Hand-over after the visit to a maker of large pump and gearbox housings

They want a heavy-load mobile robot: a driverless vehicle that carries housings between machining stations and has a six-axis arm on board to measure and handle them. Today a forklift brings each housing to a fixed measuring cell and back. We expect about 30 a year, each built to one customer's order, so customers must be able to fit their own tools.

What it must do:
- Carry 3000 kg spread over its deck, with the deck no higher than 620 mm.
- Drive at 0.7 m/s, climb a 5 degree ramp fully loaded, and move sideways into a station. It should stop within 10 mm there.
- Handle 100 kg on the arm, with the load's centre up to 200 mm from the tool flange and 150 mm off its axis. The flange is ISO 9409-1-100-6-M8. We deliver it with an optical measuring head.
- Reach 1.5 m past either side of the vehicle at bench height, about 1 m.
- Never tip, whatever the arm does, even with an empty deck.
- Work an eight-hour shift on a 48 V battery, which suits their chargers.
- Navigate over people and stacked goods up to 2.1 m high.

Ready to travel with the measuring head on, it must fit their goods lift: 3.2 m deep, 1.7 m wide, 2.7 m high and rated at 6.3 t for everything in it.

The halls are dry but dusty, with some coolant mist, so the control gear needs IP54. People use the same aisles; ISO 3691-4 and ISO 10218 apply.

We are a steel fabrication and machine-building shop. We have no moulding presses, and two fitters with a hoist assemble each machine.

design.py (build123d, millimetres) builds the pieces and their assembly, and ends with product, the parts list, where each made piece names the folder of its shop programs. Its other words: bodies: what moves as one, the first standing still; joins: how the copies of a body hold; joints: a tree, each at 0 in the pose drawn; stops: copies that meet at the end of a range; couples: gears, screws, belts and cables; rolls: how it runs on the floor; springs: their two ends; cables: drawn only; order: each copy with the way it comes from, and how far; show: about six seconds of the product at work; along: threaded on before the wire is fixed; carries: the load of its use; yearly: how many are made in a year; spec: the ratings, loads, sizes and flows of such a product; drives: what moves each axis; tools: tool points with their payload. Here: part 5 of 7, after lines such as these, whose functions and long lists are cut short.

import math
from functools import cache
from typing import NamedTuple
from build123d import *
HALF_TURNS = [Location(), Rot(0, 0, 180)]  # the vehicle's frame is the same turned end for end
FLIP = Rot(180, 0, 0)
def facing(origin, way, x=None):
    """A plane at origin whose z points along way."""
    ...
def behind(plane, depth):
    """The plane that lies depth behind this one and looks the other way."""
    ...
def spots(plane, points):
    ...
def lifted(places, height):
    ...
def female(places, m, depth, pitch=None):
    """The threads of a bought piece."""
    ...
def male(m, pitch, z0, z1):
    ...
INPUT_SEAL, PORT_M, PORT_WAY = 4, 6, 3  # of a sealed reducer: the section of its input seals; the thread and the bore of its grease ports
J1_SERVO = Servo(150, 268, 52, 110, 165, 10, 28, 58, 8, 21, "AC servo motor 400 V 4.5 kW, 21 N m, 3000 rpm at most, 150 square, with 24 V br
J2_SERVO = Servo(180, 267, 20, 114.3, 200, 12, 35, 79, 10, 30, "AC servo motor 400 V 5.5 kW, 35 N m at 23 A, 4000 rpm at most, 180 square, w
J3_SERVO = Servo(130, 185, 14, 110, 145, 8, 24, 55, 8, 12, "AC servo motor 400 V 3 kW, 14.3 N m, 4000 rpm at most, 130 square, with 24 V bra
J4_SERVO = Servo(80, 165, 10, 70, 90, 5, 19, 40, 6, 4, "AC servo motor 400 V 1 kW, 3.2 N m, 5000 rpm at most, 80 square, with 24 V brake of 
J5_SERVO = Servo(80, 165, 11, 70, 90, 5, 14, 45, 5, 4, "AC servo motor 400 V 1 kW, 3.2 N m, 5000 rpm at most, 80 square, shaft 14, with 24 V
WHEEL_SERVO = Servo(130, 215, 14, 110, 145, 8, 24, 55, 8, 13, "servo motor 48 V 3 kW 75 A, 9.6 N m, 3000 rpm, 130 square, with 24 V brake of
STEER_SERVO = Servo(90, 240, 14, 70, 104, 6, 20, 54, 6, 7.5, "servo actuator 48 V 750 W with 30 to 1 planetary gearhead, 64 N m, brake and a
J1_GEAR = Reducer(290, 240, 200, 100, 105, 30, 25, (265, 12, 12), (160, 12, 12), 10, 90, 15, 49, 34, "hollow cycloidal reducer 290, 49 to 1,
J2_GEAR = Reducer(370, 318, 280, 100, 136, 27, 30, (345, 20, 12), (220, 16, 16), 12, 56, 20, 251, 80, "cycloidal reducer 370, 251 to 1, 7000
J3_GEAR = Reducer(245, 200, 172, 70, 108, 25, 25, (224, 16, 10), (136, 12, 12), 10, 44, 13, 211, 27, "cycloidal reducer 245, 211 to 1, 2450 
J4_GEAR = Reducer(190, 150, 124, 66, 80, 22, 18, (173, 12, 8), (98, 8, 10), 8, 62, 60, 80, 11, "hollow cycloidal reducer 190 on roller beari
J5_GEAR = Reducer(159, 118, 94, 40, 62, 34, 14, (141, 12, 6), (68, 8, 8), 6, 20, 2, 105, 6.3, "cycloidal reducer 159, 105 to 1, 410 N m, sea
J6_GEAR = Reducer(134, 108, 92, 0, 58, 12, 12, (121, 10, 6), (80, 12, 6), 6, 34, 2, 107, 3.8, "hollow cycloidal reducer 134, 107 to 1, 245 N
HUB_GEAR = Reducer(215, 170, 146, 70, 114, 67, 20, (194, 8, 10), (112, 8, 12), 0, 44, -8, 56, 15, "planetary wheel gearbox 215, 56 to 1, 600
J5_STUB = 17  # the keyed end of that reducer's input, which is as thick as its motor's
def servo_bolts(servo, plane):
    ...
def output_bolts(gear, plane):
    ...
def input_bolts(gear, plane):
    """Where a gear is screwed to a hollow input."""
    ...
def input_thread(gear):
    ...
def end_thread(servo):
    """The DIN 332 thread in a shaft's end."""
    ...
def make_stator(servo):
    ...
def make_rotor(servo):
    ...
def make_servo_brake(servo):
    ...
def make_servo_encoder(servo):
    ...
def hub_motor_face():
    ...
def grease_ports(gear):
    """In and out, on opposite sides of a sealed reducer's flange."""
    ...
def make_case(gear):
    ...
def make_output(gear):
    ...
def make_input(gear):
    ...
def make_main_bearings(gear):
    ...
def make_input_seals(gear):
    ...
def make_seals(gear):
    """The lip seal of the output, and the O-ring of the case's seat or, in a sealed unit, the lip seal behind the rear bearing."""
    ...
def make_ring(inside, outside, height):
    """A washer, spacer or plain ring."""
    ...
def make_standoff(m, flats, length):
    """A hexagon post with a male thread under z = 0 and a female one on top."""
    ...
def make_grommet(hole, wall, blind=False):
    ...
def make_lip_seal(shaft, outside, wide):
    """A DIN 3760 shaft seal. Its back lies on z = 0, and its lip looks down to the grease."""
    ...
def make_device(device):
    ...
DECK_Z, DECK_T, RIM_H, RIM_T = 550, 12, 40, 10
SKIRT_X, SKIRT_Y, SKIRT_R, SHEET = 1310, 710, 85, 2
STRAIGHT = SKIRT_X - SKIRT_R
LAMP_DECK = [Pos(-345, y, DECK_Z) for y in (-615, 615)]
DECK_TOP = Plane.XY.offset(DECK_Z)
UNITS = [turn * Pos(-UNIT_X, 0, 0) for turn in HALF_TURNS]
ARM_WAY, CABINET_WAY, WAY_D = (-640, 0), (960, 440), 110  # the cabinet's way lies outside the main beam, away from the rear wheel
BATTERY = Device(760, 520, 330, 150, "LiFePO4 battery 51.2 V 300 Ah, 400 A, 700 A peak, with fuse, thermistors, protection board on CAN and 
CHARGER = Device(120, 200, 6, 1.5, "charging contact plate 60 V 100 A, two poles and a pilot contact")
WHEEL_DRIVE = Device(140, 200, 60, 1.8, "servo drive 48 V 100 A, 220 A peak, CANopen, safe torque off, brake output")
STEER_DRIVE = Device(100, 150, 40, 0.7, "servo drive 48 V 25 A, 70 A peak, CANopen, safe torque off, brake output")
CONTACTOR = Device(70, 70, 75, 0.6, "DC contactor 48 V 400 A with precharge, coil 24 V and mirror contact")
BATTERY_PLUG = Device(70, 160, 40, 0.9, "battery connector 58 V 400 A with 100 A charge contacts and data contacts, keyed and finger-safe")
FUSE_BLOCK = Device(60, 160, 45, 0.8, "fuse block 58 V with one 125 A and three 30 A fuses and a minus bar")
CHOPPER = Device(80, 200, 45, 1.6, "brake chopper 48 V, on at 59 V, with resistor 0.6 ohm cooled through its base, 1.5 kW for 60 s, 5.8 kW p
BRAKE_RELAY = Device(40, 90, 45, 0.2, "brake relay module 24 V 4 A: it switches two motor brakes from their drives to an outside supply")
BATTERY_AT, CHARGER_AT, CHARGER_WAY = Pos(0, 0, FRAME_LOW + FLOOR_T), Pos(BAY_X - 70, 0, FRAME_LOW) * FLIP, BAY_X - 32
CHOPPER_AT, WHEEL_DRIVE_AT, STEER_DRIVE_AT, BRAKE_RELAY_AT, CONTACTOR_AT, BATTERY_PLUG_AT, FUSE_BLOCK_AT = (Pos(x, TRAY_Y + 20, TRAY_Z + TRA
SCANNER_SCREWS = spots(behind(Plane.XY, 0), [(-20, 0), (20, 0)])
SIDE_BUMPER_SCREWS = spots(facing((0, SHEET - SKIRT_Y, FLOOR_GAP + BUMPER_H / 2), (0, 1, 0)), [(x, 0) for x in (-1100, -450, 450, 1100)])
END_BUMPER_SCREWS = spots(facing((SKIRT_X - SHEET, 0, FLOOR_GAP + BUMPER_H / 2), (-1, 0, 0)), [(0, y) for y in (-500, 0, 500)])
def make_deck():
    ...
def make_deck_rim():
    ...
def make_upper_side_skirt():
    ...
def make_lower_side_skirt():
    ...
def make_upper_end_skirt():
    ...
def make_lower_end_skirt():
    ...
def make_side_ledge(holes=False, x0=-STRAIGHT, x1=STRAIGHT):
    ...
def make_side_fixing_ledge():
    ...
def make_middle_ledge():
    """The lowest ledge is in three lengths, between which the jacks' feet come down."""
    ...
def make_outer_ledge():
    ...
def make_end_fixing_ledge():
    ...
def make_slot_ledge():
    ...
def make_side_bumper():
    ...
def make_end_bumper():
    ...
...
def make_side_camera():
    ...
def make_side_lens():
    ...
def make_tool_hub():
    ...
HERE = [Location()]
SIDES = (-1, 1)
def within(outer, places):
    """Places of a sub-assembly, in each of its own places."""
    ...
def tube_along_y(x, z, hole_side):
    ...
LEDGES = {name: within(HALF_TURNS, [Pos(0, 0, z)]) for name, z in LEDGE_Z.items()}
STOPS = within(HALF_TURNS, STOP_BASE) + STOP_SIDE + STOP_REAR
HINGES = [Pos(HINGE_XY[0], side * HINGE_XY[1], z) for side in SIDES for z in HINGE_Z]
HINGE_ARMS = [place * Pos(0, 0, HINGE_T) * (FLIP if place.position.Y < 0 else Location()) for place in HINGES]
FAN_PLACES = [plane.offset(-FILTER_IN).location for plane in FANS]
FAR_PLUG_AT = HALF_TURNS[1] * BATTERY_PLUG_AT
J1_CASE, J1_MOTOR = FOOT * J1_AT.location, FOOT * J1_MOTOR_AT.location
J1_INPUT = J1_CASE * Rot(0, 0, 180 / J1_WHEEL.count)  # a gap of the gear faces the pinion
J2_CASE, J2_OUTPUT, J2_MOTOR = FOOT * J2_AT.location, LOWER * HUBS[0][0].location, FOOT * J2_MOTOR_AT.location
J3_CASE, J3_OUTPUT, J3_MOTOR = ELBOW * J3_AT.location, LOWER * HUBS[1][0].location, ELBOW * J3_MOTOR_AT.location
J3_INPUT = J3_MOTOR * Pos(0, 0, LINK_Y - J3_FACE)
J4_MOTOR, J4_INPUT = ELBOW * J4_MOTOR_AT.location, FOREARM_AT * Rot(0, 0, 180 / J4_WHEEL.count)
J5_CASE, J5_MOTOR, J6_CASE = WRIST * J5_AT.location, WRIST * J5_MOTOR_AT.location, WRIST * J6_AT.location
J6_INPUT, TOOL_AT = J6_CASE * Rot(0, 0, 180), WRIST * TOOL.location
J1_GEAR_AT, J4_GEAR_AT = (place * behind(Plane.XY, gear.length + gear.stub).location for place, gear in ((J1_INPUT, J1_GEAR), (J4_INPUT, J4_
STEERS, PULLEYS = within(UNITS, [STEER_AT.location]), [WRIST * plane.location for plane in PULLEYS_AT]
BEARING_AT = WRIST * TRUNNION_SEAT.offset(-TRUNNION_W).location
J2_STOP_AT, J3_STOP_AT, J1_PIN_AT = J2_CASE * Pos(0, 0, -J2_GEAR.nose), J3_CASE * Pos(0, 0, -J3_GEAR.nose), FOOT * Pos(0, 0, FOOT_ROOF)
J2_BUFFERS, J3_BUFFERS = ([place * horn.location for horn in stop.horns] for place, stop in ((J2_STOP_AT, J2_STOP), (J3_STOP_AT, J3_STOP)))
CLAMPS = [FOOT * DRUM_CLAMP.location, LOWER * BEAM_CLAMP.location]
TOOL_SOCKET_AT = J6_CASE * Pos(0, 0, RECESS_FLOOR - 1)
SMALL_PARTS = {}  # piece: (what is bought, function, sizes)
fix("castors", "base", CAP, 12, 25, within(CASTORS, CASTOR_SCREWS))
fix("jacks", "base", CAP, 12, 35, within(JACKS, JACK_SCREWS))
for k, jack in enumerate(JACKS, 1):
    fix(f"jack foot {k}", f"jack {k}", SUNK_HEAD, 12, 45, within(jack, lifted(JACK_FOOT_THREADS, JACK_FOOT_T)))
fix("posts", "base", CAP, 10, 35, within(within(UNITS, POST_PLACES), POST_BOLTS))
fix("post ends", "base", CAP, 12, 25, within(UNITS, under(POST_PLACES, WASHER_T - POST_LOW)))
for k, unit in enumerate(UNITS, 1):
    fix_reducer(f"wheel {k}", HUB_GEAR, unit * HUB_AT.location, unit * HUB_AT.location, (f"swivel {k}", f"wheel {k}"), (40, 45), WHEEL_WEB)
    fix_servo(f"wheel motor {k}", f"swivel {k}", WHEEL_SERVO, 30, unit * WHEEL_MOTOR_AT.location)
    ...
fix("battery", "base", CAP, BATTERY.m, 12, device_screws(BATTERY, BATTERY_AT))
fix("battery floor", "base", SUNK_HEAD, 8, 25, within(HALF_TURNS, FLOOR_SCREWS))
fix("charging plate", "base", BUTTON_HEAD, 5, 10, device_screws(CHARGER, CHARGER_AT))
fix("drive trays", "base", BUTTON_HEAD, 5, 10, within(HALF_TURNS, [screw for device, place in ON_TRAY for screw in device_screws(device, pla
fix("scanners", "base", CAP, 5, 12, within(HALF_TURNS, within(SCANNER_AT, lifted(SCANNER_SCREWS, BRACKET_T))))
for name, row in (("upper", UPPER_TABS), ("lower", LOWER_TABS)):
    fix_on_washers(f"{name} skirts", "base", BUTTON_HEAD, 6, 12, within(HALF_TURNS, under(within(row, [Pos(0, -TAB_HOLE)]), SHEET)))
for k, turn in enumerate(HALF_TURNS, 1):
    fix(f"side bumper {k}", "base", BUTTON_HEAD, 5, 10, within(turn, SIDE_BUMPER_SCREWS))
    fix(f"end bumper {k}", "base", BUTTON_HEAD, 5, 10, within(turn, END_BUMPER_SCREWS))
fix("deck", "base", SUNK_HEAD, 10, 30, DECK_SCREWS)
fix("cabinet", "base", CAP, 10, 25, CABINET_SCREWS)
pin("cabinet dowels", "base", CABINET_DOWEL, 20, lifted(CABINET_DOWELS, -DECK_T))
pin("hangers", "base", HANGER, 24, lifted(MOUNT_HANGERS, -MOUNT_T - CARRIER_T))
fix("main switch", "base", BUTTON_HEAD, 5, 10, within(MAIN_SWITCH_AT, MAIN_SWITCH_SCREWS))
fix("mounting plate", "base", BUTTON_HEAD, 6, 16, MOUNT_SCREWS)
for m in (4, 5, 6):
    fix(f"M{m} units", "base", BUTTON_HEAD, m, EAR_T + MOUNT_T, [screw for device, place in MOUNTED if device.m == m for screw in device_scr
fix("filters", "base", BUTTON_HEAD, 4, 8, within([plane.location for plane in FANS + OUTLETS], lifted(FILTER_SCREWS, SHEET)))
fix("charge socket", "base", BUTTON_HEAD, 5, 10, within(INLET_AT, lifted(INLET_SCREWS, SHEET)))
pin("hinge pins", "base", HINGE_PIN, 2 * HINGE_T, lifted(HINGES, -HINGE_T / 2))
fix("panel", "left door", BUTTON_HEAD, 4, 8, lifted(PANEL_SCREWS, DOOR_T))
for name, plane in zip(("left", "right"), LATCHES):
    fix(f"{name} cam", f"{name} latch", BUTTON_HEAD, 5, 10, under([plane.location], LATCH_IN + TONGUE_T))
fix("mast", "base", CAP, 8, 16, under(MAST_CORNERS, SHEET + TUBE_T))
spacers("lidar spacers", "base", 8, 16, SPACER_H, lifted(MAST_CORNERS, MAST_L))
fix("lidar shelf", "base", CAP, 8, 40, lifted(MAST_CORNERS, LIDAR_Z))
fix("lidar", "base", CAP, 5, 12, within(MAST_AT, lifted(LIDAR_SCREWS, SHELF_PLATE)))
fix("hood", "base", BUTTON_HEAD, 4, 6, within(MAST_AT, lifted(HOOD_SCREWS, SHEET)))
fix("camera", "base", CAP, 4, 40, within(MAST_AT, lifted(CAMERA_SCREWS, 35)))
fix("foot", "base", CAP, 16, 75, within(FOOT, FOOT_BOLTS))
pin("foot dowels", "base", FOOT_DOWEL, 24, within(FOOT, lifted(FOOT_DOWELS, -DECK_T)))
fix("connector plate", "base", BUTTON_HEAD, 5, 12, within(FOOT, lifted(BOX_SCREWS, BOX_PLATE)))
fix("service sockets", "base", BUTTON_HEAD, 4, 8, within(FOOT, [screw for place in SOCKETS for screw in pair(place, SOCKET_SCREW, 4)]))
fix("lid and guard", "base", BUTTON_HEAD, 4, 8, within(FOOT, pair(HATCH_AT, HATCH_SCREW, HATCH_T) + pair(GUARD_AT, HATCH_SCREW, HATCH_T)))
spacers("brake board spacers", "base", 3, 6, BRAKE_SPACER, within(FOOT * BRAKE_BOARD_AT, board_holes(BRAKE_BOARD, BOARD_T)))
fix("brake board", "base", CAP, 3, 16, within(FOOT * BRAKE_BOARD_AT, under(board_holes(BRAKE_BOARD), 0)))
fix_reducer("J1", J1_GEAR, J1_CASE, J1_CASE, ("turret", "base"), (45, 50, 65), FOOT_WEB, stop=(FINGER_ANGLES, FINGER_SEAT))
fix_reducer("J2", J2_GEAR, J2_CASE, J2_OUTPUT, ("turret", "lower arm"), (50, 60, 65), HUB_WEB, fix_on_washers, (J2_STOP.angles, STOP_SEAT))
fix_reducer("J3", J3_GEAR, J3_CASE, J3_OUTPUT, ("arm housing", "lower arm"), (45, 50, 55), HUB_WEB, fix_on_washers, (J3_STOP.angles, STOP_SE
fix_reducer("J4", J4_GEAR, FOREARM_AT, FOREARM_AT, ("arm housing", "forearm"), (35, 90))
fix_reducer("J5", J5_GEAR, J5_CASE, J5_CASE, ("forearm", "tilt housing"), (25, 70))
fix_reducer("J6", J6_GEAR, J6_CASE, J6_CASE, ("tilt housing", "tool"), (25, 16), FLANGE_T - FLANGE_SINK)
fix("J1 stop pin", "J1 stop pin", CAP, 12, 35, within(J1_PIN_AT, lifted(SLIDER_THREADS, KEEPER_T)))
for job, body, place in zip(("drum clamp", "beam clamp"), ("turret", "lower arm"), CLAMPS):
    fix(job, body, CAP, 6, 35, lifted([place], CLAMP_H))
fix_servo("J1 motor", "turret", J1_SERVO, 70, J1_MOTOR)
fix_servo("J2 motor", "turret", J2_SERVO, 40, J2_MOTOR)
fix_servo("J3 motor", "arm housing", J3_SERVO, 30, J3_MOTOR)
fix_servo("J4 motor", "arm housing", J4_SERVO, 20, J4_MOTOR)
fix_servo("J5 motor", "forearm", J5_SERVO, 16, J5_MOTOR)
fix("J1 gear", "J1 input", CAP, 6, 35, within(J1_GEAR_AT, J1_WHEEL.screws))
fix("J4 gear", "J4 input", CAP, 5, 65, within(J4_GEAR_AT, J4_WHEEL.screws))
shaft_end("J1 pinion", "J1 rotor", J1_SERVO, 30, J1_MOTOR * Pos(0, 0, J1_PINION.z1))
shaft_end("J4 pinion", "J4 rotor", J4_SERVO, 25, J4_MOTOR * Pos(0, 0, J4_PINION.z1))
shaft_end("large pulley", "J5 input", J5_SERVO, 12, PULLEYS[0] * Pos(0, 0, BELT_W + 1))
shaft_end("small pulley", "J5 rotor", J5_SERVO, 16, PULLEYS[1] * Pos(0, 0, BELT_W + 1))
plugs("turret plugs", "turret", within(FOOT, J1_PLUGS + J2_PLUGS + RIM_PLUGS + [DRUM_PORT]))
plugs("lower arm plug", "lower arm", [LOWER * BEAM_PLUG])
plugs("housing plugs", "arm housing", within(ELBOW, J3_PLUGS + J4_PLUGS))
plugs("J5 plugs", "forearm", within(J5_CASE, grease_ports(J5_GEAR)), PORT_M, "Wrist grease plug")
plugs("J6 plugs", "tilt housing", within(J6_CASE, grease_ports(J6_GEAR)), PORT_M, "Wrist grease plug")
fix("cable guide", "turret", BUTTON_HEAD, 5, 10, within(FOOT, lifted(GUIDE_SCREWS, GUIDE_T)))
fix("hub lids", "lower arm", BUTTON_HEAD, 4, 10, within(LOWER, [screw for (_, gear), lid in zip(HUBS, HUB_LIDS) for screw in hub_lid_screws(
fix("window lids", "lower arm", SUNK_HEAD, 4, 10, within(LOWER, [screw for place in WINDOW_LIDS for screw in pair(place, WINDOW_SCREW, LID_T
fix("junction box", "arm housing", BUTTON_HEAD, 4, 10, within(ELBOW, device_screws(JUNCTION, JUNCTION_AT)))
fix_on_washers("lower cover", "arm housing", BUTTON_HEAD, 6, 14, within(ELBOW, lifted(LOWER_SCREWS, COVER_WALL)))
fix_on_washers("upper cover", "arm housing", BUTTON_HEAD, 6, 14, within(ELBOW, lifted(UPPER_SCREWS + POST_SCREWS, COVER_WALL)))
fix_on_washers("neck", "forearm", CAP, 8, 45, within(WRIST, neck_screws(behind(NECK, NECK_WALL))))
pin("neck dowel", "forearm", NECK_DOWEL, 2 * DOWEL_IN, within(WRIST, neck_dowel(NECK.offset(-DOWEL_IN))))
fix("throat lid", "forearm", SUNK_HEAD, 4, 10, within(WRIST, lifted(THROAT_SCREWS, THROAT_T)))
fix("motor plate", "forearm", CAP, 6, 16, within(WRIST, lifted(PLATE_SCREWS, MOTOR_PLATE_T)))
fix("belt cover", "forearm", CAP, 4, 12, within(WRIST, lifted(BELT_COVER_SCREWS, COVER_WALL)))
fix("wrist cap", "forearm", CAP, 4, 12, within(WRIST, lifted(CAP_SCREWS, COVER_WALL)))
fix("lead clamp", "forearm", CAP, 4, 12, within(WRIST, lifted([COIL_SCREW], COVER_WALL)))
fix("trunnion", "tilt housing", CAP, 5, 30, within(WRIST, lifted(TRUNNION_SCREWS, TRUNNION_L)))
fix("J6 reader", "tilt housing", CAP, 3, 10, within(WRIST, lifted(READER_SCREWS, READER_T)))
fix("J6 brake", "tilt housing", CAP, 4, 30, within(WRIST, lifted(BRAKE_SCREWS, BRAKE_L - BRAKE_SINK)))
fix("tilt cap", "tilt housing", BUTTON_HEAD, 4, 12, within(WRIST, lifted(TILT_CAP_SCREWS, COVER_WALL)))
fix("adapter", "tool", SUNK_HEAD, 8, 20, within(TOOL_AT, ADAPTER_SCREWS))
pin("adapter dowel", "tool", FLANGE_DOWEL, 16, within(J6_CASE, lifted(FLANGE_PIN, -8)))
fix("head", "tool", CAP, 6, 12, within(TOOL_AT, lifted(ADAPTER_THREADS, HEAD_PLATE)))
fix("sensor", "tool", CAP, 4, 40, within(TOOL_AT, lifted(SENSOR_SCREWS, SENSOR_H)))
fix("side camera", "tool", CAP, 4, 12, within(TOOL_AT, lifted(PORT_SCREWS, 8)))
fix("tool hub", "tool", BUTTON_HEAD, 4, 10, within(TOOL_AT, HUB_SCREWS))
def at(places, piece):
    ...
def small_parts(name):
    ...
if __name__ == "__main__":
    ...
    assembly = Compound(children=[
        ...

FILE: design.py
        *at(within(UNITS, [WHEEL_MOTOR_AT.location]), make_servo_brake(WHEEL_SERVO)),  # Wheel motor brake
        *at(within(UNITS, [WHEEL_MOTOR_AT.location]), make_servo_encoder(WHEEL_SERVO)),  # Wheel motor encoder
        *at(STEERS, make_stator(STEER_SERVO)),  # Steering motor stator
        *at(STEERS, make_rotor(STEER_SERVO)),  # Steering motor rotor
        *at(STEERS, make_servo_brake(STEER_SERVO)),  # Steering motor brake
        *at(STEERS, make_servo_encoder(STEER_SERVO)),  # Steering motor encoder
        *at(STEERS, make_steering_pinion()),  # Steering pinion
        BATTERY_AT * make_device(BATTERY),  # Battery-1
        CHARGER_AT * make_device(CHARGER),  # Charging plate-1
        *at(within(HALF_TURNS, [WHEEL_DRIVE_AT]), make_device(WHEEL_DRIVE)),  # Wheel drive
        *at(within(HALF_TURNS, [STEER_DRIVE_AT]), make_device(STEER_DRIVE)),  # Steering drive
        *at(within(HALF_TURNS, [CONTACTOR_AT]) + [MAIN_CONTACTOR_AT], make_device(CONTACTOR)),  # Contactor
        *at(within(HALF_TURNS, [CHOPPER_AT]), make_device(CHOPPER)),  # Brake chopper
        *at(within(HALF_TURNS, [BRAKE_RELAY_AT]), make_device(BRAKE_RELAY)),  # Brake relay
        FAR_PLUG_AT * make_device(BATTERY_PLUG),  # Battery plug-1
        *at(within(HALF_TURNS, [FUSE_BLOCK_AT]), make_device(FUSE_BLOCK)),  # Fuse block
        *at(HALF_TURNS, make_upper_side_skirt()),  # Upper side skirt
        *at(HALF_TURNS, make_upper_end_skirt()),  # Upper end skirt
        *at(HALF_TURNS, make_lower_side_skirt()),  # Lower side skirt
        *at(HALF_TURNS, make_lower_end_skirt()),  # Lower end skirt
        *at(LEDGES["upper"], make_side_fixing_ledge()),  # Side fixing ledge
        *at(LEDGES["lower"], make_middle_ledge()),  # Middle ledge
        *at(within(LEDGES["lower"], [Location(), Pos(0, 0, SHEET) * Rot(0, 180, 0)]), make_outer_ledge()),  # Outer ledge
        *at(LEDGES["upper"] + LEDGES["lower"] + LEDGES["top"], make_end_fixing_ledge()),  # End fixing ledge
        *at(LEDGES["slot"] + LEDGES["top"], make_side_ledge()),  # Side ledge
        *at(LEDGES["slot"], make_slot_ledge()),  # Slot ledge
        *at(HALF_TURNS, make_side_bumper()),  # Side bumper
        *at(HALF_TURNS, make_end_bumper()),  # End bumper
        Location() * make_deck(),  # Deck-1
        *at(spots(DECK_TOP, [ARM_WAY, CABINET_WAY]), make_grommet(WAY_D, DECK_T)),  # Deck grommet
        *at(HALF_TURNS, make_deck_rim()),  # Deck rim
        *at(STOPS, make_stop_guard()),  # Stop guard
        *at(STOPS, make_stop_button()),  # Stop button
        *at(STOPS, make_stop_contacts()),  # Stop contacts
        *at(LAMP_DECK, make_lamp_base()),  # Lamp base
        *at(LAMP_DECK, make_lamp_dome()),  # Lamp dome
        *at(ANTENNAS, make_lamp_base()),  # Antenna base
        *at(ANTENNAS, make_lamp_dome()),  # Antenna dome
        *at(lifted(LAMP_DECK, -DECK_T) + lifted(ANTENNAS, -SHEET), make_lamp_nut()),  # Lamp nut
        Location() * make_cabinet_sill(),  # Cabinet sill-1
        *at([Pos(x, side * FRAME_Y, DECK_Z + SILL_T) for side in SIDES for x in POST_XS], make_cabinet_post()),  # Cabinet post
        *at([facing((CAB_FRONT + SHEET, side * FRAME_Y, ROOF_IN - TUBE / 2), (1, 0, 0)).location for side in SIDES], make_roof_rail()),  # Roof rail
        *at([tube_along_y(CAB_MID + side * MAST_BOLT, ROOF_IN - TUBE / 2, (0, 0, 1)) for side in SIDES], make_mast_beam()),  # Mast beam
        *at([tube_along_y(POST_XS[0], z, (1, 0, 0)) for z in CARRIER_Z], make_plate_carrier()),  # Plate carrier
        Location() * make_cabinet_front(),  # Cabinet front-1
        Location() * make_cabinet_near_side(),  # Cabinet near side-1
        Location() * make_cabinet_far_side(),  # Cabinet far side-1
        Location() * make_cabinet_rear(),  # Cabinet rear-1
        Location() * make_cabinet_roof(),  # Cabinet roof-1
        *at([Pos(STRAIGHT, side * CAB_Y, CAB_EAVE) * Rot(0, 0, 45 * (side - 1)) * BALL.location for side in SIDES], make_ball_corner()),  # Ball corner
        Location() * make_door_frame(),  # Door frame-1
        Location() * make_door_strip(),  # Door strip-1
        *at([Pos(0, -sum(DOOR_Y)), Location()], make_door_seal()),  # Door seal
        *at(HINGES, make_hinge_lug()),  # Hinge lug
        *at(HINGE_ARMS, make_hinge_arm()),  # Hinge arm
        Location() * make_left_door(),  # Left door-1
        Location() * make_right_door(),  # Right door-1
        *at([plane.location for plane in LATCHES], make_latch_handle()),  # Latch handle
        *at([plane.location for plane in LATCHES], make_ring(16.3, 22, LATCH_SEAL)),  # Latch washer
        *at([plane.location for plane in LATCHES], make_latch_cam()),  # Latch cam
        *at([plane.offset(-DOOR_T - LATCH_STOP_T / 2).location for plane in LATCHES], make_latch_stop()),  # Latch stop
        MAIN_SWITCH_AT * make_main_switch(),  # Main switch-1
        MAIN_SWITCH_AT * make_main_switch_handle(),  # Main switch handle-1
        RESET_AT * make_panel_button(),  # Reset button-1
        KEY_AT * make_panel_button(keyed=True),  # Key switch-1
        MODE_AT * make_panel_button(keyed=True),  # Mode switch-1
        TOW_AT * make_panel_button(keyed=True),  # Tow switch-1
        *at([RESET_AT, KEY_AT, MODE_AT, TOW_AT], make_stop_contacts()),  # Button contacts
        INLET_AT * make_charge_socket(),  # Charge socket-1
        Location() * make_operator_panel(),  # Operator panel-1
        Location() * make_screen(),  # Screen-1

        *at(FAN_PLACES, make_fan()),  # Fan
        *at([plane.location for plane in FANS], make_filter_grille(fan=True)),  # Fan grille
        *at([plane.location for plane in FANS], make_filter_mat()),  # Fan mat
        *at([plane.location for plane in OUTLETS], make_filter_grille()),  # Outlet grille
        *at([plane.location for plane in OUTLETS], make_filter_mat()),  # Outlet mat
        Location() * make_mounting_plate(),  # Mounting plate-1
        EARTH_AT * make_device(EARTH),  # Earth bar-1
        INVERTER_AT * make_device(INVERTER),  # Inverter-1
        *at(BIG_DRIVES_AT[::2], make_device(BIG_DRIVE)),  # Main axis drive
        BIG_DRIVES_AT[1] * make_device(J2_DRIVE),  # J2 axis drive-1
        *at(SMALL_DRIVES_AT, make_device(SMALL_DRIVE)),  # Wrist axis drive
        BRAKING_UNIT_AT * make_device(BRAKING_UNIT),  # Braking unit-1
        FUSE_AT * make_device(FUSE),  # Fuse-1
        MOTION_AT * make_device(MOTION),  # Motion controller-1
        COMPUTER_AT * make_device(COMPUTER),  # Navigation computer-1
        SAFETY_AT * make_device(SAFETY),  # Safety controller-1
        CONVERTER_AT * make_device(CONVERTER),  # DC converter-1
        SWITCH_AT * make_device(SWITCH),  # Ethernet switch-1
        MAST_AT * make_mast(),  # Mast-1
        *at(within(MAST_AT, [Location(), Pos(0, 0, MAST_L - MAST_PLATE)]), make_mast_plate()),  # Mast plate
        MAST_AT * FLIP * make_gland(MAST_LANES),  # Roof gland-1
        MAST_AT * Pos(0, 0, MAST_L) * make_gland(MAST_LANES[:1]),  # Mast gland-1
        MAST_AT * make_mast_hood(),  # Mast hood-1
        MAST_AT * make_lidar_shelf(),  # Lidar shelf-1
        MAST_AT * make_lidar_body(),  # Lidar body-1
        MAST_AT * make_lidar_head(),  # Lidar head-1
        MAST_AT * make_camera(),  # Mast camera-1
        MAST_AT * make_camera_window(),  # Camera window-1
        FOOT * make_foot(),  # Foot-1
        FOOT * behind(J1_SEAL_AT, J1_SEAL[2]).location * make_lip_seal(*J1_SEAL),  # J1 lip seal-1
        FOOT * make_connector_plate(),  # Connector plate-1
        FOOT * HATCH_AT * make_service_lid(),  # Service lid-1
        FOOT * GUARD_AT * make_button_guard(),  # Button guard-1
        *at(within(FOOT, SOCKETS), make_service_socket()),  # Service socket
        FOOT * BRAKE_BOARD_AT * make_brake_board(),  # Brake board-1
        FOOT * make_turret(),  # Turret-1
        FOOT * make_j1_finger(),  # J1 finger-1
        J1_PIN_AT * make_j1_stop_pin(),  # J1 stop pin-1
        J1_PIN_AT * make_j1_keeper(),  # J1 keeper-1
        *at(within(J1_PIN_AT, SLIDER_FACES), make_j1_buffer()),  # J1 buffer
        J2_STOP_AT * make_j2_stop(),  # J2 stop-1
        J3_STOP_AT * make_j3_stop(),  # J3 stop-1
        *at(J2_BUFFERS, make_stop_buffer(J2_STOP)),  # Stop buffer
        *at(J3_BUFFERS, make_stop_buffer(J3_STOP)),  # J3 buffer
        *at(CLAMPS, make_trunk_clamp()),  # Trunk clamp
        J1_CASE * make_case(J1_GEAR),  # J1 reducer case-1
        J1_CASE * make_main_bearings(J1_GEAR),  # J1 reducer bearings-1
        J1_CASE * make_seals(J1_GEAR),  # J1 reducer seals-1
        J1_CASE * make_output(J1_GEAR),  # J1 reducer output-1
        J1_INPUT * make_input(J1_GEAR),  # J1 reducer input-1
        J1_MOTOR * make_stator(J1_SERVO),  # J1 motor stator-1
        J1_MOTOR * make_rotor(J1_SERVO),  # J1 motor rotor-1
        J1_MOTOR * make_servo_brake(J1_SERVO),  # J1 motor brake-1
        J1_MOTOR * make_servo_encoder(J1_SERVO),  # J1 motor encoder-1
        J1_GEAR_AT * make_j1_gear(),  # J1 gear-1
        J1_MOTOR * make_j1_pinion(),  # J1 pinion-1
        FOOT * Pos(0, 0, J1_TUBE_Z) * make_j1_sleeve(),  # J1 sleeve-1
        FOOT * GUIDE_AT * make_cable_guide(),  # Cable guide-1
        *at([FOOT * GUIDE_AT * GUIDE_EYE.location, *(LOWER * lid.offset(LID_T).location for lid in HUB_LIDS)], make_grommet(GUIDE_HOLE, LID_T)),  # Grommet
        LOWER * BEAM_PORT * make_grommet(PORT_D, BEAM_WALL, blind=True),  # Port plug-1
        J2_CASE * make_case(J2_GEAR),  # J2 reducer case-1
        J2_CASE * make_main_bearings(J2_GEAR),  # J2 reducer bearings-1
        J2_CASE * make_seals(J2_GEAR),  # J2 reducer seals-1
        J2_OUTPUT * make_output(J2_GEAR),  # J2 reducer output-1
        J2_CASE * make_input(J2_GEAR),  # J2 reducer input-1
        J2_MOTOR * make_stator(J2_SERVO),  # J2 motor stator-1
        J2_MOTOR * make_rotor(J2_SERVO),  # J2 motor rotor-1
        J2_MOTOR * make_servo_brake(J2_SERVO),  # J2 motor brake-1
        J2_MOTOR * make_servo_encoder(J2_SERVO),  # J2 motor encoder-1
        LOWER * make_lower_arm(),  # Lower arm-1
        LOWER * HUB_LIDS[0].location * make_shoulder_lid(),  # Shoulder lid-1
        LOWER * HUB_LIDS[1].location * make_elbow_lid(),  # Elbow lid-1
        *at(within(LOWER, WINDOW_LIDS), make_window_lid()),  # Window lid
        ELBOW * make_arm_housing(),  # Arm housing-1
        J3_CASE * make_case(J3_GEAR),  # J3 reducer case-1
        J3_CASE * make_main_bearings(J3_GEAR),  # J3 reducer bearings-1
        J3_CASE * make_seals(J3_GEAR),  # J3 reducer seals-1
        J3_OUTPUT * make_output(J3_GEAR),  # J3 reducer output-1
        J3_INPUT * make_input(J3_GEAR),  # J3 reducer input-1
        J3_MOTOR * make_stator(J3_SERVO),  # J3 motor stator-1
        J3_MOTOR * make_rotor(J3_SERVO),  # J3 motor rotor-1
        J3_MOTOR * make_servo_brake(J3_SERVO),  # J3 motor brake-1
        J3_MOTOR * make_servo_encoder(J3_SERVO),  # J3 motor encoder-1
        FOREARM_AT * make_case(J4_GEAR),  # J4 reducer case-1
        FOREARM_AT * make_main_bearings(J4_GEAR),  # J4 reducer bearings-1
        FOREARM_AT * make_seals(J4_GEAR),  # J4 reducer seals-1
        FOREARM_AT * make_output(J4_GEAR),  # J4 reducer output-1
        J4_INPUT * make_input(J4_GEAR),  # J4 reducer input-1
        J4_MOTOR * make_stator(J4_SERVO),  # J4 motor stator-1
        J4_MOTOR * make_rotor(J4_SERVO),  # J4 motor rotor-1
        J4_MOTOR * make_servo_brake(J4_SERVO),  # J4 motor brake-1
        J4_MOTOR * make_servo_encoder(J4_SERVO),  # J4 motor encoder-1
        J4_GEAR_AT * make_j4_gear(),  # J4 gear-1
        J4_MOTOR * make_j4_pinion(),  # J4 pinion-1
        ELBOW * J4_BACK.location * make_j4_sleeve(),  # J4 sleeve-1
        *at([ELBOW * JUNCTION_AT, TRUNK_AT], make_device(JUNCTION)),  # Junction box
        *at(within(ELBOW, USER_SOCKETS), make_user_socket()),  # User socket
        *at(within(ELBOW, COVER_POSTS), make_standoff(6, 13, POST_END - PLUG_X)),  # Cover post
        ELBOW * make_lower_cover(),  # Lower cover-1
        ELBOW * make_upper_cover(),  # Upper cover-1
        FOREARM_AT * make_forearm(),  # Forearm-1
        FOREARM_AT * behind(J4_SEAL_AT, J4_SEAL[2]).location * make_lip_seal(*J4_SEAL),  # J4 lip seal-1
        WRIST * make_wrist_housing(),  # Wrist housing-1
        WRIST * make_throat_lid(),  # Throat lid-1
        WRIST * make_wrist_cap(),  # Wrist cap-1
        WRIST * COIL_CLAMP * make_lead_clamp(),  # Lead clamp-1
        WRIST * NEAR_CHEEK.location * make_lead_drum(),  # Lead drum-1
        WRIST * make_belt_cover(),  # Belt cover-1
        WRIST * make_motor_plate(),  # Motor plate-1
        J5_CASE * make_case(J5_GEAR),  # J5 reducer case-1
        J5_CASE * make_main_bearings(J5_GEAR),  # J5 reducer bearings-1
        J5_CASE * make_seals(J5_GEAR),  # J5 reducer seals-1
        J5_CASE * make_input_seals(J5_GEAR),  # J5 reducer input seals-1
        J5_CASE * make_output(J5_GEAR),  # J5 reducer output-1
        J5_CASE * make_input(J5_GEAR),  # J5 reducer input-1
        J5_MOTOR * make_stator(J5_SERVO),  # J5 motor stator-1
        J5_MOTOR * make_rotor(J5_SERVO),  # J5 motor rotor-1
        J5_MOTOR * make_servo_brake(J5_SERVO),  # J5 motor brake-1
        J5_MOTOR * make_servo_encoder(J5_SERVO),  # J5 motor encoder-1
        PULLEYS[0] * make_pulley(0),  # Large pulley-1
        PULLEYS[1] * make_pulley(1),  # Small pulley-1
        WRIST * make_belt(),  # Belt-1
        BEARING_AT * make_race(TRUNNION_D, TRUNNION_RACE, TRUNNION_W, True),  # Trunnion bearing outer-1
        BEARING_AT * make_race(TRUNNION_D, TRUNNION_RACE, TRUNNION_W, False),  # Trunnion bearing inner-1
        WRIST * TILT_BOSS.location * make_trunnion(),  # Trunnion-1
        WRIST * make_tilt_housing(),  # Tilt housing-1
        WRIST * make_tilt_cap(),  # Tilt cap-1
        J6_CASE * make_case(J6_GEAR),  # J6 reducer case-1
        J6_CASE * make_main_bearings(J6_GEAR),  # J6 reducer bearings-1
        J6_CASE * make_seals(J6_GEAR),  # J6 reducer seals-1
        J6_CASE * make_input_seals(J6_GEAR),  # J6 reducer input seals-1
        J6_CASE * make_output(J6_GEAR),  # J6 reducer output-1
        J6_INPUT * make_input(J6_GEAR),  # J6 reducer input-1
        WRIST * make_j6_stator(),  # J6 motor stator-1
        WRIST * make_j6_rotor(),  # J6 motor rotor-1
        WRIST * make_j6_shaft(),  # J6 shaft-1
        WRIST * Pos(0, 0, J6_BEARING_Z) * make_race(*J6_BEARING, True),  # J6 bearing outer-1
        WRIST * Pos(0, 0, J6_BEARING_Z) * make_race(*J6_BEARING, False),  # J6 bearing inner-1
        WRIST * Pos(0, 0, TILT_TOP - WAVE_FITTED) * make_wave_spring(),  # J6 wave spring-1
        WRIST * make_j6_brake(),  # J6 brake body-1
        WRIST * make_j6_brake_disc(),  # J6 brake disc-1
        WRIST * make_j6_reader(),  # J6 encoder reader-1
        WRIST * make_j6_code_ring(),  # J6 encoder ring-1
        J6_CASE * make_tool_flange(),  # Tool flange-1
        WRIST * make_slip_ring_body(),  # Slip ring body-1
        WRIST * make_slip_ring_rotor(),  # Slip ring rotor-1
        TOOL_SOCKET_AT * make_user_socket(TOOL_THREAD),  # Tool socket-1
        TOOL_AT * make_tool_adapter(),  # Tool adapter-1
        J6_CASE * Pos(0, 0, J6_TUBE_LOW) * FLIP * make_j6_sleeve(),  # J6 sleeve-1
        TOOL_AT * make_head_front(),  # Head front-1
        TOOL_AT * make_head_back(),  # Head back-1
        TOOL_AT * make_head_roof(),  # Head roof-1
        TOOL_AT * make_head_floor(),  # Head floor-1
        TOOL_AT * make_sensor(),  # Measuring sensor-1
        TOOL_AT * make_sensor_lens(),  # Sensor lens-1
        TOOL_AT * make_side_camera(),  # Side camera-1
        TOOL_AT * make_side_lens(),  # Side lens-1
        TOOL_AT * make_tool_hub(),  # Tool hub-1
        *small_parts("Button screw M4x6"),  # Button screw M4x6
        *small_parts("Button screw M4x8"),  # Button screw M4x8
        *small_parts("Button screw M4x10"),  # Button screw M4x10
        *small_parts("Button screw M4x12"),  # Button screw M4x12
        *small_parts("Button screw M5x10"),  # Button screw M5x10
        *small_parts("Button screw M5x12"),  # Button screw M5x12
        *small_parts("Button screw M6x10"),  # Button screw M6x10
        *small_parts("Button screw M6x12"),  # Button screw M6x12
        *small_parts("Button screw M6x14"),  # Button screw M6x14
        *small_parts("Button screw M6x16"),  # Button screw M6x16
        *small_parts("Cap screw M3x10"),  # Cap screw M3x10
        *small_parts("Cap screw M3x16"),  # Cap screw M3x16
        *small_parts("Cap screw M4x12"),  # Cap screw M4x12
        *small_parts("Cap screw M4x30"),  # Cap screw M4x30
        *small_parts("Cap screw M4x40"),  # Cap screw M4x40
        *small_parts("Cap screw M5x12"),  # Cap screw M5x12
        *small_parts("Cap screw M5x16"),  # Cap screw M5x16
        *small_parts("Cap screw M5x20"),  # Cap screw M5x20
        *small_parts("Cap screw M5x30"),  # Cap screw M5x30
        *small_parts("Cap screw M5x65"),  # Cap screw M5x65
        *small_parts("Cap screw M6x12"),  # Cap screw M6x12
        *small_parts("Cap screw M6x16"),  # Cap screw M6x16
        *small_parts("Cap screw M6x20"),  # Cap screw M6x20
        *small_parts("Cap screw M6x25"),  # Cap screw M6x25
        *small_parts("Cap screw M6x30"),  # Cap screw M6x30
        *small_parts("Cap screw M6x35"),  # Cap screw M6x35
        *small_parts("Cap screw M8x12"),  # Cap screw M8x12
        *small_parts("Cap screw M8x16"),  # Cap screw M8x16
        *small_parts("Cap screw M8x25"),  # Cap screw M8x25
        *small_parts("Cap screw M8x30"),  # Cap screw M8x30
        *small_parts("Cap screw M8x35"),  # Cap screw M8x35
        *small_parts("Cap screw M8x40"),  # Cap screw M8x40
        *small_parts("Cap screw M8x45"),  # Cap screw M8x45
        *small_parts("Cap screw M8x70"),  # Cap screw M8x70
        *small_parts("Cap screw M10x25"),  # Cap screw M10x25
        *small_parts("Cap screw M10x35"),  # Cap screw M10x35
        *small_parts("Cap screw M10x40"),  # Cap screw M10x40
        *small_parts("Cap screw M10x45"),  # Cap screw M10x45
        *small_parts("Cap screw M10x55"),  # Cap screw M10x55
        *small_parts("Cap screw M10x70"),  # Cap screw M10x70
        *small_parts("Cap screw M10x90"),  # Cap screw M10x90
        *small_parts("Cap screw M12x25"),  # Cap screw M12x25
        *small_parts("Cap screw M12x35"),  # Cap screw M12x35
        *small_parts("Cap screw M12x40"),  # Cap screw M12x40
        *small_parts("Cap screw M12x45"),  # Cap screw M12x45
        *small_parts("Cap screw M12x50"),  # Cap screw M12x50
        *small_parts("Cap screw M12x65"),  # Cap screw M12x65
        *small_parts("Cap screw M16x60"),  # Cap screw M16x60
        *small_parts("Cap screw M16x75"),  # Cap screw M16x75
        *small_parts("Countersunk screw M4x10"),  # Countersunk screw M4x10
        *small_parts("Countersunk screw M8x20"),  # Countersunk screw M8x20
        *small_parts("Countersunk screw M8x25"),  # Countersunk screw M8x25
        *small_parts("Countersunk screw M10x30"),  # Countersunk screw M10x30
        *small_parts("Countersunk screw M12x45"),  # Countersunk screw M12x45
        *small_parts("Dowel 6x20"),  # Dowel 6x20
        *small_parts("Dowel 8x16"),  # Dowel 8x16
        *small_parts("Dowel 8x20"),  # Dowel 8x20
        *small_parts("Dowel 10x20"),  # Dowel 10x20
        *small_parts("Dowel 10x24"),  # Dowel 10x24
        *small_parts("Dowel 12x20"),  # Dowel 12x20
        *small_parts("Dowel 12x24"),  # Dowel 12x24
        *small_parts("Dowel 20x60"),  # Dowel 20x60
        *small_parts("Grease plug"),  # Grease plug
        *small_parts("Wrist grease plug"),  # Wrist grease plug
        *small_parts("Shaft end washer M5"),  # Shaft end washer M5
        *small_parts("Shaft end washer M6"),  # Shaft end washer M6
        *small_parts("Shaft end washer M8"),  # Shaft end washer M8
        *small_parts("Spacer M3x10"),  # Spacer M3x10
        *small_parts("Spacer M8x25"),  # Spacer M8x25
        *small_parts("Washer M6"),  # Washer M6
        *small_parts("Washer M8"),  # Washer M8
        *small_parts("Washer M12"),  # Washer M12
        *small_parts("Washer M16"),  # Washer M16
    ])

# ---------------------------------------------------------------- pieces

S235, S355, DC01, WEAR_STEEL = "mild steel S235", "structural steel S355", "steel DC01", "wear steel 450 HB"
C45, CRMO, STAINLESS, SPRING_STEEL = "steel C45", "alloy steel 42CrMo4", "stainless steel 304", "spring steel"
IRON, A356, AL6061, AL5052, BRONZE = "ductile iron", "aluminium A356", "aluminium 6061-T6", "aluminium 5052-H32", "phosphor bronze"
BLUE, NAVY, COAL, GREY, PALE = "#3f7dc0 paint", "#1d3f6e paint", "#242427 paint", "#48484c paint", "#77777f paint"
ZINCED, BLACKENED = "zinc steel", "blackened steel"


def made(material, finish, *names):
    return {name: {"folder": name.lower().replace(" ", "_"), "material": material, "finish": finish} for name in names}


def bought(what, material, finish, kg, threads=None):
    """Without kg, a piece weighs what its solid does."""
    return {"bought": what, "material": material, "finish": finish} | ({"grams": round(kg * 1000, 1)} if kg else {}) | ({"threads": threads} if threads else {})


def servo_pieces(name, servo):
    end = female([Pos(0, 0, servo.reach)], end_thread(servo), 20)
    shares = {"stator": (0.6, GREY, None), "rotor": (0.27, "steel", end), "brake": (0.11, BLACKENED, None), "encoder": (0.02, "black plastic", None)}
    return {f"{name} {part}": bought(servo.name, "steel", finish, share * servo.kg, threads) for part, (share, finish, threads) in shares.items()}


def reducer_pieces(name, gear):
    case = female(servo_bolts(WHEEL_SERVO, hub_motor_face()), WHEEL_SERVO.m, 18) if gear.back else female(grease_ports(gear), PORT_M, PORT_M + 2) if gear.sealed else None
    output = None if gear.through else female(output_bolts(gear, Plane.XY), gear.bolts[2], 2 * gear.bolts[2])
    ends = {J5_GEAR: female([behind(Plane.XY, gear.length + gear.stub + J5_STUB).location], end_thread(J5_SERVO), 14)}
    ends |= {hollow: female(input_bolts(hollow, Plane.XY), input_thread(hollow), 14) for hollow in (J1_GEAR, J4_GEAR)}
    ring = 0.23 if gear.kg > 20 else 0.38  # the case's share of the mass
    shares = {"case": (ring, GREY, case), "output": (0.88 - ring, "steel", output), "input": (0, "steel", ends.get(gear)), "bearings": (0, "ground steel", None)}
    seals = {f"{name} {part}": bought(gear.name, "rubber NBR", "black rubber", 0) for part in ["seals"] + ["input seals"] * gear.sealed}
    return {f"{name} {part}": bought(gear.name, "steel", finish, share * gear.kg, threads) for part, (share, finish, threads) in shares.items()} | seals


def boxed(device, finish="#9a9da2 paint"):
    return bought(device.name, "steel", finish, device.kg)


def planned(name, *threads):
    """Threads of a made piece that has a fine pitch."""
    PIECES[name]["threads"] = [thread for some in threads for thread in some]


CASTOR = "twin-wheel swivel castor 160, polyurethane, 2300 kg"
JACK = "electric servo cylinder 48 V 1.2 kW with a guided square ram, 20 kN and 3 kN m of bending, stroke 105, with brake, load cell, two-channel end switches and its own drive on CANopen, safe torque off"
ANTENNA, SLIP_RING = "dome antenna 2.4 and 5 GHz, 92, M16 stem", "capsule slip ring 22, eight ways, 24 V 2 A and Ethernet"
SLEWING = f"slewing ring {SLEW_RACE}, four-point contact, outer gear module {STEER_MODULE}, {STEER_TEETH} teeth, sealed"
LAMP, LIDAR, CAMERA = "dome signal lamp 24 V 3 W, 92, M16 stem", "3D lidar 24 V 12 W, 360 degrees, Ethernet", "depth camera 24 V 4 W, Ethernet"
PANEL, SENSOR, SIDE_CAMERA = "touch panel 24 V 20 W, 12 inch upright, front IP65 with gasket", "3D measuring sensor 24 V 15 W, Ethernet", "inspection camera 24 V 4 W with lamp, Ethernet"
J6_MOTOR = "frameless torque motor 85 x 26, bore 50, 400 V 2.4 A, 2.9 N m, 7.5 N m peak, 2600 rpm"
J6_BRAKE, J6_ENCODER = "spring-applied brake 4 N m, 24 V 20 W, bore 16 with flat, 84 x 30, flange", "multi-turn absolute magnetic encoder 5 V, without battery, ring 40 and reader 62, bore 20"
KEY_HEAD = "key switch head, stay-put, the key comes out only when it is off, M22 stem"
FILTER_FAN, OUTLET = "filter fan 204, IP54, 24 V 6 W, 100 m3/h, with louvres, mat, gasket and finger guard", "outlet filter 204, IP54, with louvres, mat and gasket"
TRUNNION_BEARING = "ball bearing 61910-2RS, 50 x 72 x 12"

PIECES = {
    **made(S355, NAVY, "Battery floor", "Floor rail", "Main beam", "Bulkhead", "Arm pad", "Rear pad", "Outrigger", "Castor shelf", "Jack shelf", "Lift pad", "Foot seat", "Drive tray", "Deck rail", "Side web", "End web", "Skirt tab", "Scanner bracket"),
    **made(S355, COAL, "Deck", "Swivel plate", "Wheel leg", "Leg gusset", "Sprung plate", "Jack foot", "Jack sole"),
    **made(S235, COAL, "Deck rim"),

    **made(C45, BLACKENED, "Guide post", "Guide tube", "J1 stop pin", "J1 sleeve", "J4 sleeve", "J6 shaft", "Trunnion", "Tool flange"),
    **made(IRON, BLACKENED, "Wheel hub"),
    **made(S235, ZINCED, "Stop washer", "Motor plate", "Mounting plate"),
    **made(SPRING_STEEL, COAL, "Wheel spring"),
    **made(BRONZE, "bronze", "Guide bush"),
    **made(CRMO, "steel", "Steering pinion", "J1 gear", "J1 pinion", "J4 gear", "J4 pinion"),
    **made(DC01, BLUE, "Upper side skirt", "Upper end skirt", "Lower side skirt", "Lower end skirt", "Side fixing ledge", "Middle ledge", "Outer ledge", "End fixing ledge", "Side ledge", "Slot ledge"),
    **made(DC01, BLUE, "Cabinet front", "Cabinet near side", "Cabinet far side", "Cabinet rear", "Cabinet roof", "Ball corner", "Door frame", "Door strip", "Left door", "Right door", "Mast hood"),
    **made(S235, BLUE, "Cabinet sill", "Cabinet post", "Roof rail", "Mast beam", "Plate carrier", "Hinge lug", "Hinge arm", "Latch stop", "Mast", "Mast plate", "Lidar shelf"),
    **made("FR4", "green", "Brake board"),
    **made(S355, GREY, "J1 finger", "J1 keeper"),
    **made(WEAR_STEEL, GREY, "J2 stop", "J3 stop"),
    **made(IRON, GREY, "Foot", "Turret"),
    **made(A356, GREY, "Lower arm", "Arm housing", "Forearm", "Wrist housing"),  # the foundry supplies them aged to T6
    **made(S235, GREY, "Connector plate", "Service lid", "Button guard", "Cable guide"),
    **made(AL5052, GREY, "Shoulder lid", "Elbow lid", "Window lid", "Throat lid"),
    **made(AL5052, PALE, "Head front", "Head back", "Head roof", "Head floor"),
    **made(AL6061, GREY, "Tilt housing"),
    **made(AL6061, PALE, "Tool adapter"),
    **made(STAINLESS, "stainless steel", "J6 sleeve"),
    **made("PA12", GREY, "Upper cover", "Lower cover", "Wrist cap", "Belt cover", "Tilt cap"),
    **made("PA12", "white plastic", "Lead clamp", "Lead drum"),
    **{name: {"bought": what} | ({} if what.startswith("ISO") else {"material": "steel", "finish": ZINCED}) for name, (what, _, _) in SMALL_PARTS.items()},
    **servo_pieces("Wheel motor", WHEEL_SERVO), **servo_pieces("Steering motor", STEER_SERVO), **reducer_pieces("Wheel gearbox", HUB_GEAR),
    **{name: entry for k, servo in enumerate((J1_SERVO, J2_SERVO, J3_SERVO, J4_SERVO, J5_SERVO), 1) for name, entry in servo_pieces(f"J{k} motor", servo).items()},
    **{name: entry for k, gear in enumerate((J1_GEAR, J2_GEAR, J3_GEAR, J4_GEAR, J5_GEAR, J6_GEAR), 1) for name, entry in reducer_pieces(f"J{k} reducer", gear).items()},
    "Tyre": bought("bonded tread 300 x 100, 25 thick, 93 A, 2000 kg", "polyurethane", "#8a3b1e plastic", 2.6),
    "Slewing ring outer": bought(SLEWING, "steel", BLACKENED, 14, female(OUTER_BOLTS, 12, 28)),
    "Slewing ring inner": bought(SLEWING, "steel", BLACKENED, 9.5),
    "Limit switch": bought("inductive limit switch M12 x 1, 24 V, 4 mm", "brass", "nickel", 0.04, male(12, 1, 0, -LIMIT_IN)),
    "Castor plate": bought(CASTOR, "steel", ZINCED, 2.8),
    "Castor fork": bought(CASTOR, "steel", ZINCED, 3),
    "Castor wheels": bought(CASTOR, "polyurethane on cast iron", "#8a3b1e plastic", 9),
    "Jack case": bought(JACK, "aluminium", "black paint", 9),
    "Jack ram": bought(JACK, "steel", "chrome", 5, female(JACK_FOOT_THREADS, 12, JACK_THREAD)),
    "Safety scanner": bought("safety lidar 24 V 4 W, 275 degrees, two safety outputs, Ethernet", "plastic", "black plastic", 0.35, female(SCANNER_SCREWS, 5, 10)),
    "Side bumper": bought("safety edge 40 x 38 on aluminium rail, 2450 long, with 8k2 end resistor", "rubber EPDM", "#242427 rubber", 3.2, female(lifted(SIDE_BUMPER_SCREWS, -SHEET), 5, 12)),
    "End bumper": bought("safety edge 40 x 38 on aluminium rail, bent to a U of 1420, with 8k2 end resistor", "rubber EPDM", "#242427 rubber", 2.1, female(lifted(END_BUMPER_SCREWS, -SHEET), 5, 12)),
    "Stop guard": bought("guard collar 70 for a 22 mm stop button", "PA6", "#d9c21a plastic", 0.04),
    "Stop button": bought("emergency stop head 40, M22 stem, turn to release", "PA6", "#c8161d plastic", 0.05, male(22, 1.5, 0, -14)),
    "Stop contacts": bought("contact block 24 V 6 A, two NC contacts, on an M22 ring nut", "PA6", "black plastic", 0.04, female([Pos(0, 0, -SHEET)], 22, 13, 1.5)),
    "Lamp base": bought(LAMP, "PC", "#cdbd8c plastic", 0.09, male(16, 1.5, 0, -22)),
    "Lamp dome": bought(LAMP, "PC", "#e3d3a0 plastic", 0.06),
    "Antenna base": bought(ANTENNA, "PC", "#cdbd8c plastic", 0.09, male(16, 1.5, 0, -22)),
    "Antenna dome": bought(ANTENNA, "PC", "#e3d3a0 plastic", 0.06),
    "Main switch": bought("load-break switch 58 V 400 A, two poles", "PA6", "black plastic", 1.9, female([Pos(0, 0, -SHEET)], 22, 13, 1.5) + female(lifted(MAIN_SWITCH_SCREWS, -SHEET), 5, 12)),
    "Main switch handle": bought("rotary handle for a padlock, M22 stem", "PA6", "#c8161d plastic", 0.12, male(22, 1.5, 0, -14)),
    "Reset button": bought("push button head, M22 stem", "PA6", "#2458b8 plastic", 0.02, male(22, 1.5, 0, -14)),
    "Key switch": bought(KEY_HEAD, "zinc", "chrome", 0.06, male(22, 1.5, 0, -14)),
    "Tow switch": bought(KEY_HEAD, "zinc", "chrome", 0.06, male(22, 1.5, 0, -14)),
    "Mode switch": bought("key selector head, two stay-put positions, the key comes out in both, M22 stem", "zinc", "chrome", 0.06, male(22, 1.5, 0, -14)),
    "Charge socket": bought("panel charging socket 60 V 100 A, two poles and a pilot contact, finger-safe, with lid and gasket", "PA6", "black plastic", 0.35, female(INLET_SCREWS, 5, 9)),
    "Button contacts": bought("contact block 24 V 6 A, two NO contacts, on an M22 ring nut", "PA6", "black plastic", 0.04, female([Pos(0, 0, -SHEET)], 22, 13, 1.5)),
    "J1 buffer": bought("buffer block 44 x 25 x 50, 95 A", "polyurethane", "black rubber", 0.069),
    "Stop buffer": bought("buffer block 90 x 25 x 50, 95 A", "polyurethane", "black rubber", 0.141),
    "J3 buffer": bought("buffer block 56 x 25 x 30, 95 A", "polyurethane", "black rubber", 0.053),
    "Trunk clamp": bought("twin clamp for two cables of 18", "PP", "black plastic", 0.025),
    "Slip ring body": bought(SLIP_RING, "PC", "black plastic", 0.02),
    "Slip ring rotor": bought(SLIP_RING, "PC", "black plastic", 0.005),
    "Tool socket": bought("circular socket 24 V 2 A with Ethernet, 8 poles, M16 x 1.5", "brass", "nickel", 0.04, male(16, 1.5, 0, -TOOL_THREAD)),
    "Lamp nut": bought("lock nut M16 x 1.5", "brass", "nickel", 0.01, female(HERE, 16, 6, 1.5)),
    "Latch handle": bought("lockable bar handle 90 with square spindle", "zinc", "chrome", 0.12, female([Pos(0, 0, -LATCH_IN - 2) * FLIP], 5, 12)),
    "Latch washer": bought("rubber washer 16.3 x 22 x 2", "rubber EPDM", "black rubber", 0),
    "Earth stud": bought("weld stud M6 x 14 with ring lug, toothed washer and nut", "steel", "copper", 0.008),
    "Earth bar": boxed(EARTH),
    "Fuse block": boxed(FUSE_BLOCK),
    "Brake chopper": boxed(CHOPPER, "aluminium"), "Brake relay": boxed(BRAKE_RELAY, "black plastic"), "Braking unit": boxed(BRAKING_UNIT),
    "Battery plug": boxed(BATTERY_PLUG, "black plastic"),
    "Edge guard": bought("self-adhesive edge guard for 10 mm plate", "rubber EPDM", "black rubber", 0.05),
    "Deck grommet": bought("rubber grommet for a 110 mm hole, 12 mm panel", "rubber EPDM", "black rubber", 0.025),
    "Port plug": bought("blind rubber grommet for a 44 mm hole, 11 mm panel", "rubber EPDM", "black rubber", 0.012),
    **{f"{joint} lip seal": bought("shaft seal DIN 3760 A {} x {} x {}".format(*sizes), "rubber NBR", "black rubber", 0) for joint, sizes in (("J1", J1_SEAL), ("J4", J4_SEAL))},
    "Latch cam": bought("latch tongue 44 for a square spindle", "steel", ZINCED, 0.03),
    "Operator panel": bought(PANEL, "aluminium", "#34343a paint", 2.4, female(PANEL_SCREWS, 4, 6)),
    "Screen": bought(PANEL, "glass", "#0c1230 plastic", 0.2),
    "Fan": bought(FILTER_FAN, "PBT", "black plastic", 0.3),
    **{f"{name} grille": bought(unit, "ABS V0", "#b9bcc0 plastic", 0.4, female(FILTER_SCREWS, 4, 8)) for name, unit in (("Fan", FILTER_FAN), ("Outlet", OUTLET))},
    **{f"{name} mat": bought(unit, "polyester fleece", "white plastic", 0.01) for name, unit in (("Fan", FILTER_FAN), ("Outlet", OUTLET))},
    "Door seal": bought("self-adhesive sealing strip 6 x 4.5, joined to a frame", "EPDM foam", "black rubber", 0.01),
    "Mast gland": bought("membrane cable entry IP65 for a 60 mm hole, 12 mm panel, one lead of 6", "rubber EPDM", "black rubber", 0.02),
    "Roof gland": bought("membrane cable entry IP65 for a 60 mm hole, 12 mm panel, two leads of 6", "rubber EPDM", "black rubber", 0.02),
    "Battery": boxed(BATTERY), "Charging plate": boxed(CHARGER, "copper"), "Wheel drive": boxed(WHEEL_DRIVE), "Steering drive": boxed(STEER_DRIVE), "Contactor": boxed(CONTACTOR, "black plastic"), "Fuse": boxed(FUSE, "black plastic"),
    "Inverter": boxed(INVERTER), "Main axis drive": boxed(BIG_DRIVE), "J2 axis drive": boxed(J2_DRIVE), "Wrist axis drive": boxed(SMALL_DRIVE), "Motion controller": boxed(MOTION), "Navigation computer": boxed(COMPUTER, "black paint"),
    "Safety controller": boxed(SAFETY, "#d9c21a plastic"), "DC converter": boxed(CONVERTER), "Ethernet switch": boxed(SWITCH), "Junction box": boxed(JUNCTION, "black plastic"),
    "Lidar body": bought(LIDAR, "aluminium", "#8d9097 paint", 0.6, female(LIDAR_SCREWS, 5, 10)),
    "Lidar head": bought(LIDAR, "PC", "#d0151f plastic", 0.3),
    "Mast camera": bought(CAMERA, "aluminium", "#b4b6bb paint", 0.2),
    "Camera window": bought(CAMERA, "glass", "#b5482a plastic", 0.005),
    "Service socket": bought("heavy-duty panel socket, 16 poles, 400 V 16 A, with cover", "aluminium", GREY, 0.25),
    "User socket": bought("circular socket 24 V 4 A, 8 poles, M16 x 1.5, with cap", "brass", "nickel", 0.05, male(16, 1.5, 0, -16)),
    "Grommet": bought("rubber grommet for a 56 mm hole, 3 mm panel", "rubber EPDM", "black rubber", 0.006),
    "Scanner grommet": bought("rubber grommet for a 30 mm hole, 6 mm panel", "rubber EPDM", "black rubber", 0.004),
    "Edge grommet": bought("rubber grommet for a 12 mm hole, 6 mm panel", "rubber EPDM", "black rubber", 0.001),
    "Cover post": bought("hexagon standoff M6 x 190, male and female", "aluminium", "aluminium", 0.07, male(6, 1, 0, -8) + female([Pos(0, 0, POST_END - PLUG_X)], 6, 12)),
    "Large pulley": bought("timing pulley HTD 5M, 36 teeth, 15 mm belt, bore 14, keyway", "aluminium", "aluminium", 0.11),
    "Small pulley": bought("timing pulley HTD 5M, 24 teeth, 15 mm belt, bore 14, keyway, long hub", "aluminium", "aluminium", 0.07),
    "Belt": bought("timing belt HTD 5M, 15 wide, endless, 460 long, 92 teeth", "rubber", "black rubber", 0.025) | {"flexible": True},
    "Trunnion bearing outer": bought(TRUNNION_BEARING, "bearing steel", "ground steel", 0.09),
    "Trunnion bearing inner": bought(TRUNNION_BEARING, "bearing steel", "ground steel", 0.05),
    "J6 bearing outer": {"bought": "BEARING 6003"},
    "J6 bearing inner": {"bought": "BEARING 6003"},
    "J6 wave spring": bought("wave spring washer for a 35 bore, 34.5 x 29 x 0.4, free height 3, 90 N at 1.5", SPRING_STEEL, BLACKENED, 0) | {"flexible": True},
    "J6 motor stator": bought(J6_MOTOR, "laminated silicon steel", "copper", 0.52),
    "J6 motor rotor": bought(J6_MOTOR, "steel ring with neodymium magnets", "nickel", 0.2),
    "J6 brake body": bought(J6_BRAKE, "steel", ZINCED, 0.9),
    "J6 brake disc": bought(J6_BRAKE, "steel", BLACKENED, 0.05),
    "J6 encoder reader": bought(J6_ENCODER, "FR4", "green", 0.02),
    "J6 encoder ring": bought(J6_ENCODER, "steel", BLACKENED, 0.03),
    "Measuring sensor": bought(SENSOR, "aluminium", PALE, 2.2),
    "Sensor lens": bought(SENSOR, "glass", "#14141c plastic", 0.05),
    "Side camera": bought(SIDE_CAMERA, "aluminium", "#9797a6 paint", 0.35),
    "Side lens": bought(SIDE_CAMERA, "glass", "#14141c plastic", 0.01),
    "Tool hub": bought("Ethernet and power hub 24 V 2 A, two outlets", "aluminium", "black paint", 0.12, female(lifted(HUB_SCREWS, -HEAD_WALL), 4, 8)),
}
planned("Sprung plate", female(LIMITS, 12, SPRUNG_T, 1))
planned("Arm housing", female(USER_SOCKETS, 16, 16, 1.5))
planned("Tool flange", female([Pos(0, 0, RECESS_FLOOR)], 16, SOCKET_THREAD, 1.5))

# ---------------------------------------------------------------- bodies, joins and joints

UP, DOWN, AHEAD, ASTERN, NEAR, FAR = (0, 0, 1), (0, 0, -1), (-1, 0, 0), (1, 0, 0), (0, -1, 0), (0, 1, 0)
BOTH = (1, 2)


def nth(k, *names):
    return [f"{name}-{k}" for name in names]


def one(*names):
    return nth(1, *names)


def some(name, first, last):
    return [f"{name}-{k}" for k in range(first, last + 1)]


def share(name, k, each):
    """The copies that belong to the k-th of several like sub-assemblies."""
    return some(name, (k - 1) * each + 1, k * each)


def motor_case(name, k=1):
    return nth(k, f"{name} stator", f"{name} brake", f"{name} encoder")


def gear_case(name, k=1):
    return nth(k, f"{name} case", f"{name} bearings", f"{name} seals")


def motor(name, k=1):
    return motor_case(name, k) + nth(k, f"{name} rotor")


def reducer(name, k=1):
    return gear_case(name, k) + nth(k, *(piece for piece in (f"{name} output", f"{name} input", f"{name} input seals") if piece in PIECES))


def joined(how, first, *others):
    return [[first, other, how] for other in others]


def hinge(name, on, moves, place, axis, span=None, **more):
    return {"name": name, "type": "hinge", "on": on, "moves": moves, "at": place.position, "axis": axis} | ({"range": [round(end, 1) for end in span]} if span else {}) | more


def heading(place):
    return Plane(place).z_dir


def slide(name, on, moves, place, axis, span, **more):
    return hinge(name, on, moves, place, axis, span, **more) | {"type": "slide"}


def ends_at(joint, span, *pairs):
    return [{"joint": joint, "at": end, "between": meet} for end, meet in zip(span, pairs)]


def geared(follows, drive, ratio, follower, driver, **more):
    return {"follows": follows, "drive": drive, "ratio": ratio, "between": [follower, driver]} | more


def drive(joint, name, k, rated, peak, speed):
    return {"joint": joint, "by": nth(k, f"{name} stator", f"{name} rotor"), "rated": rated, "peak": peak, "speed": speed, "brake": True}
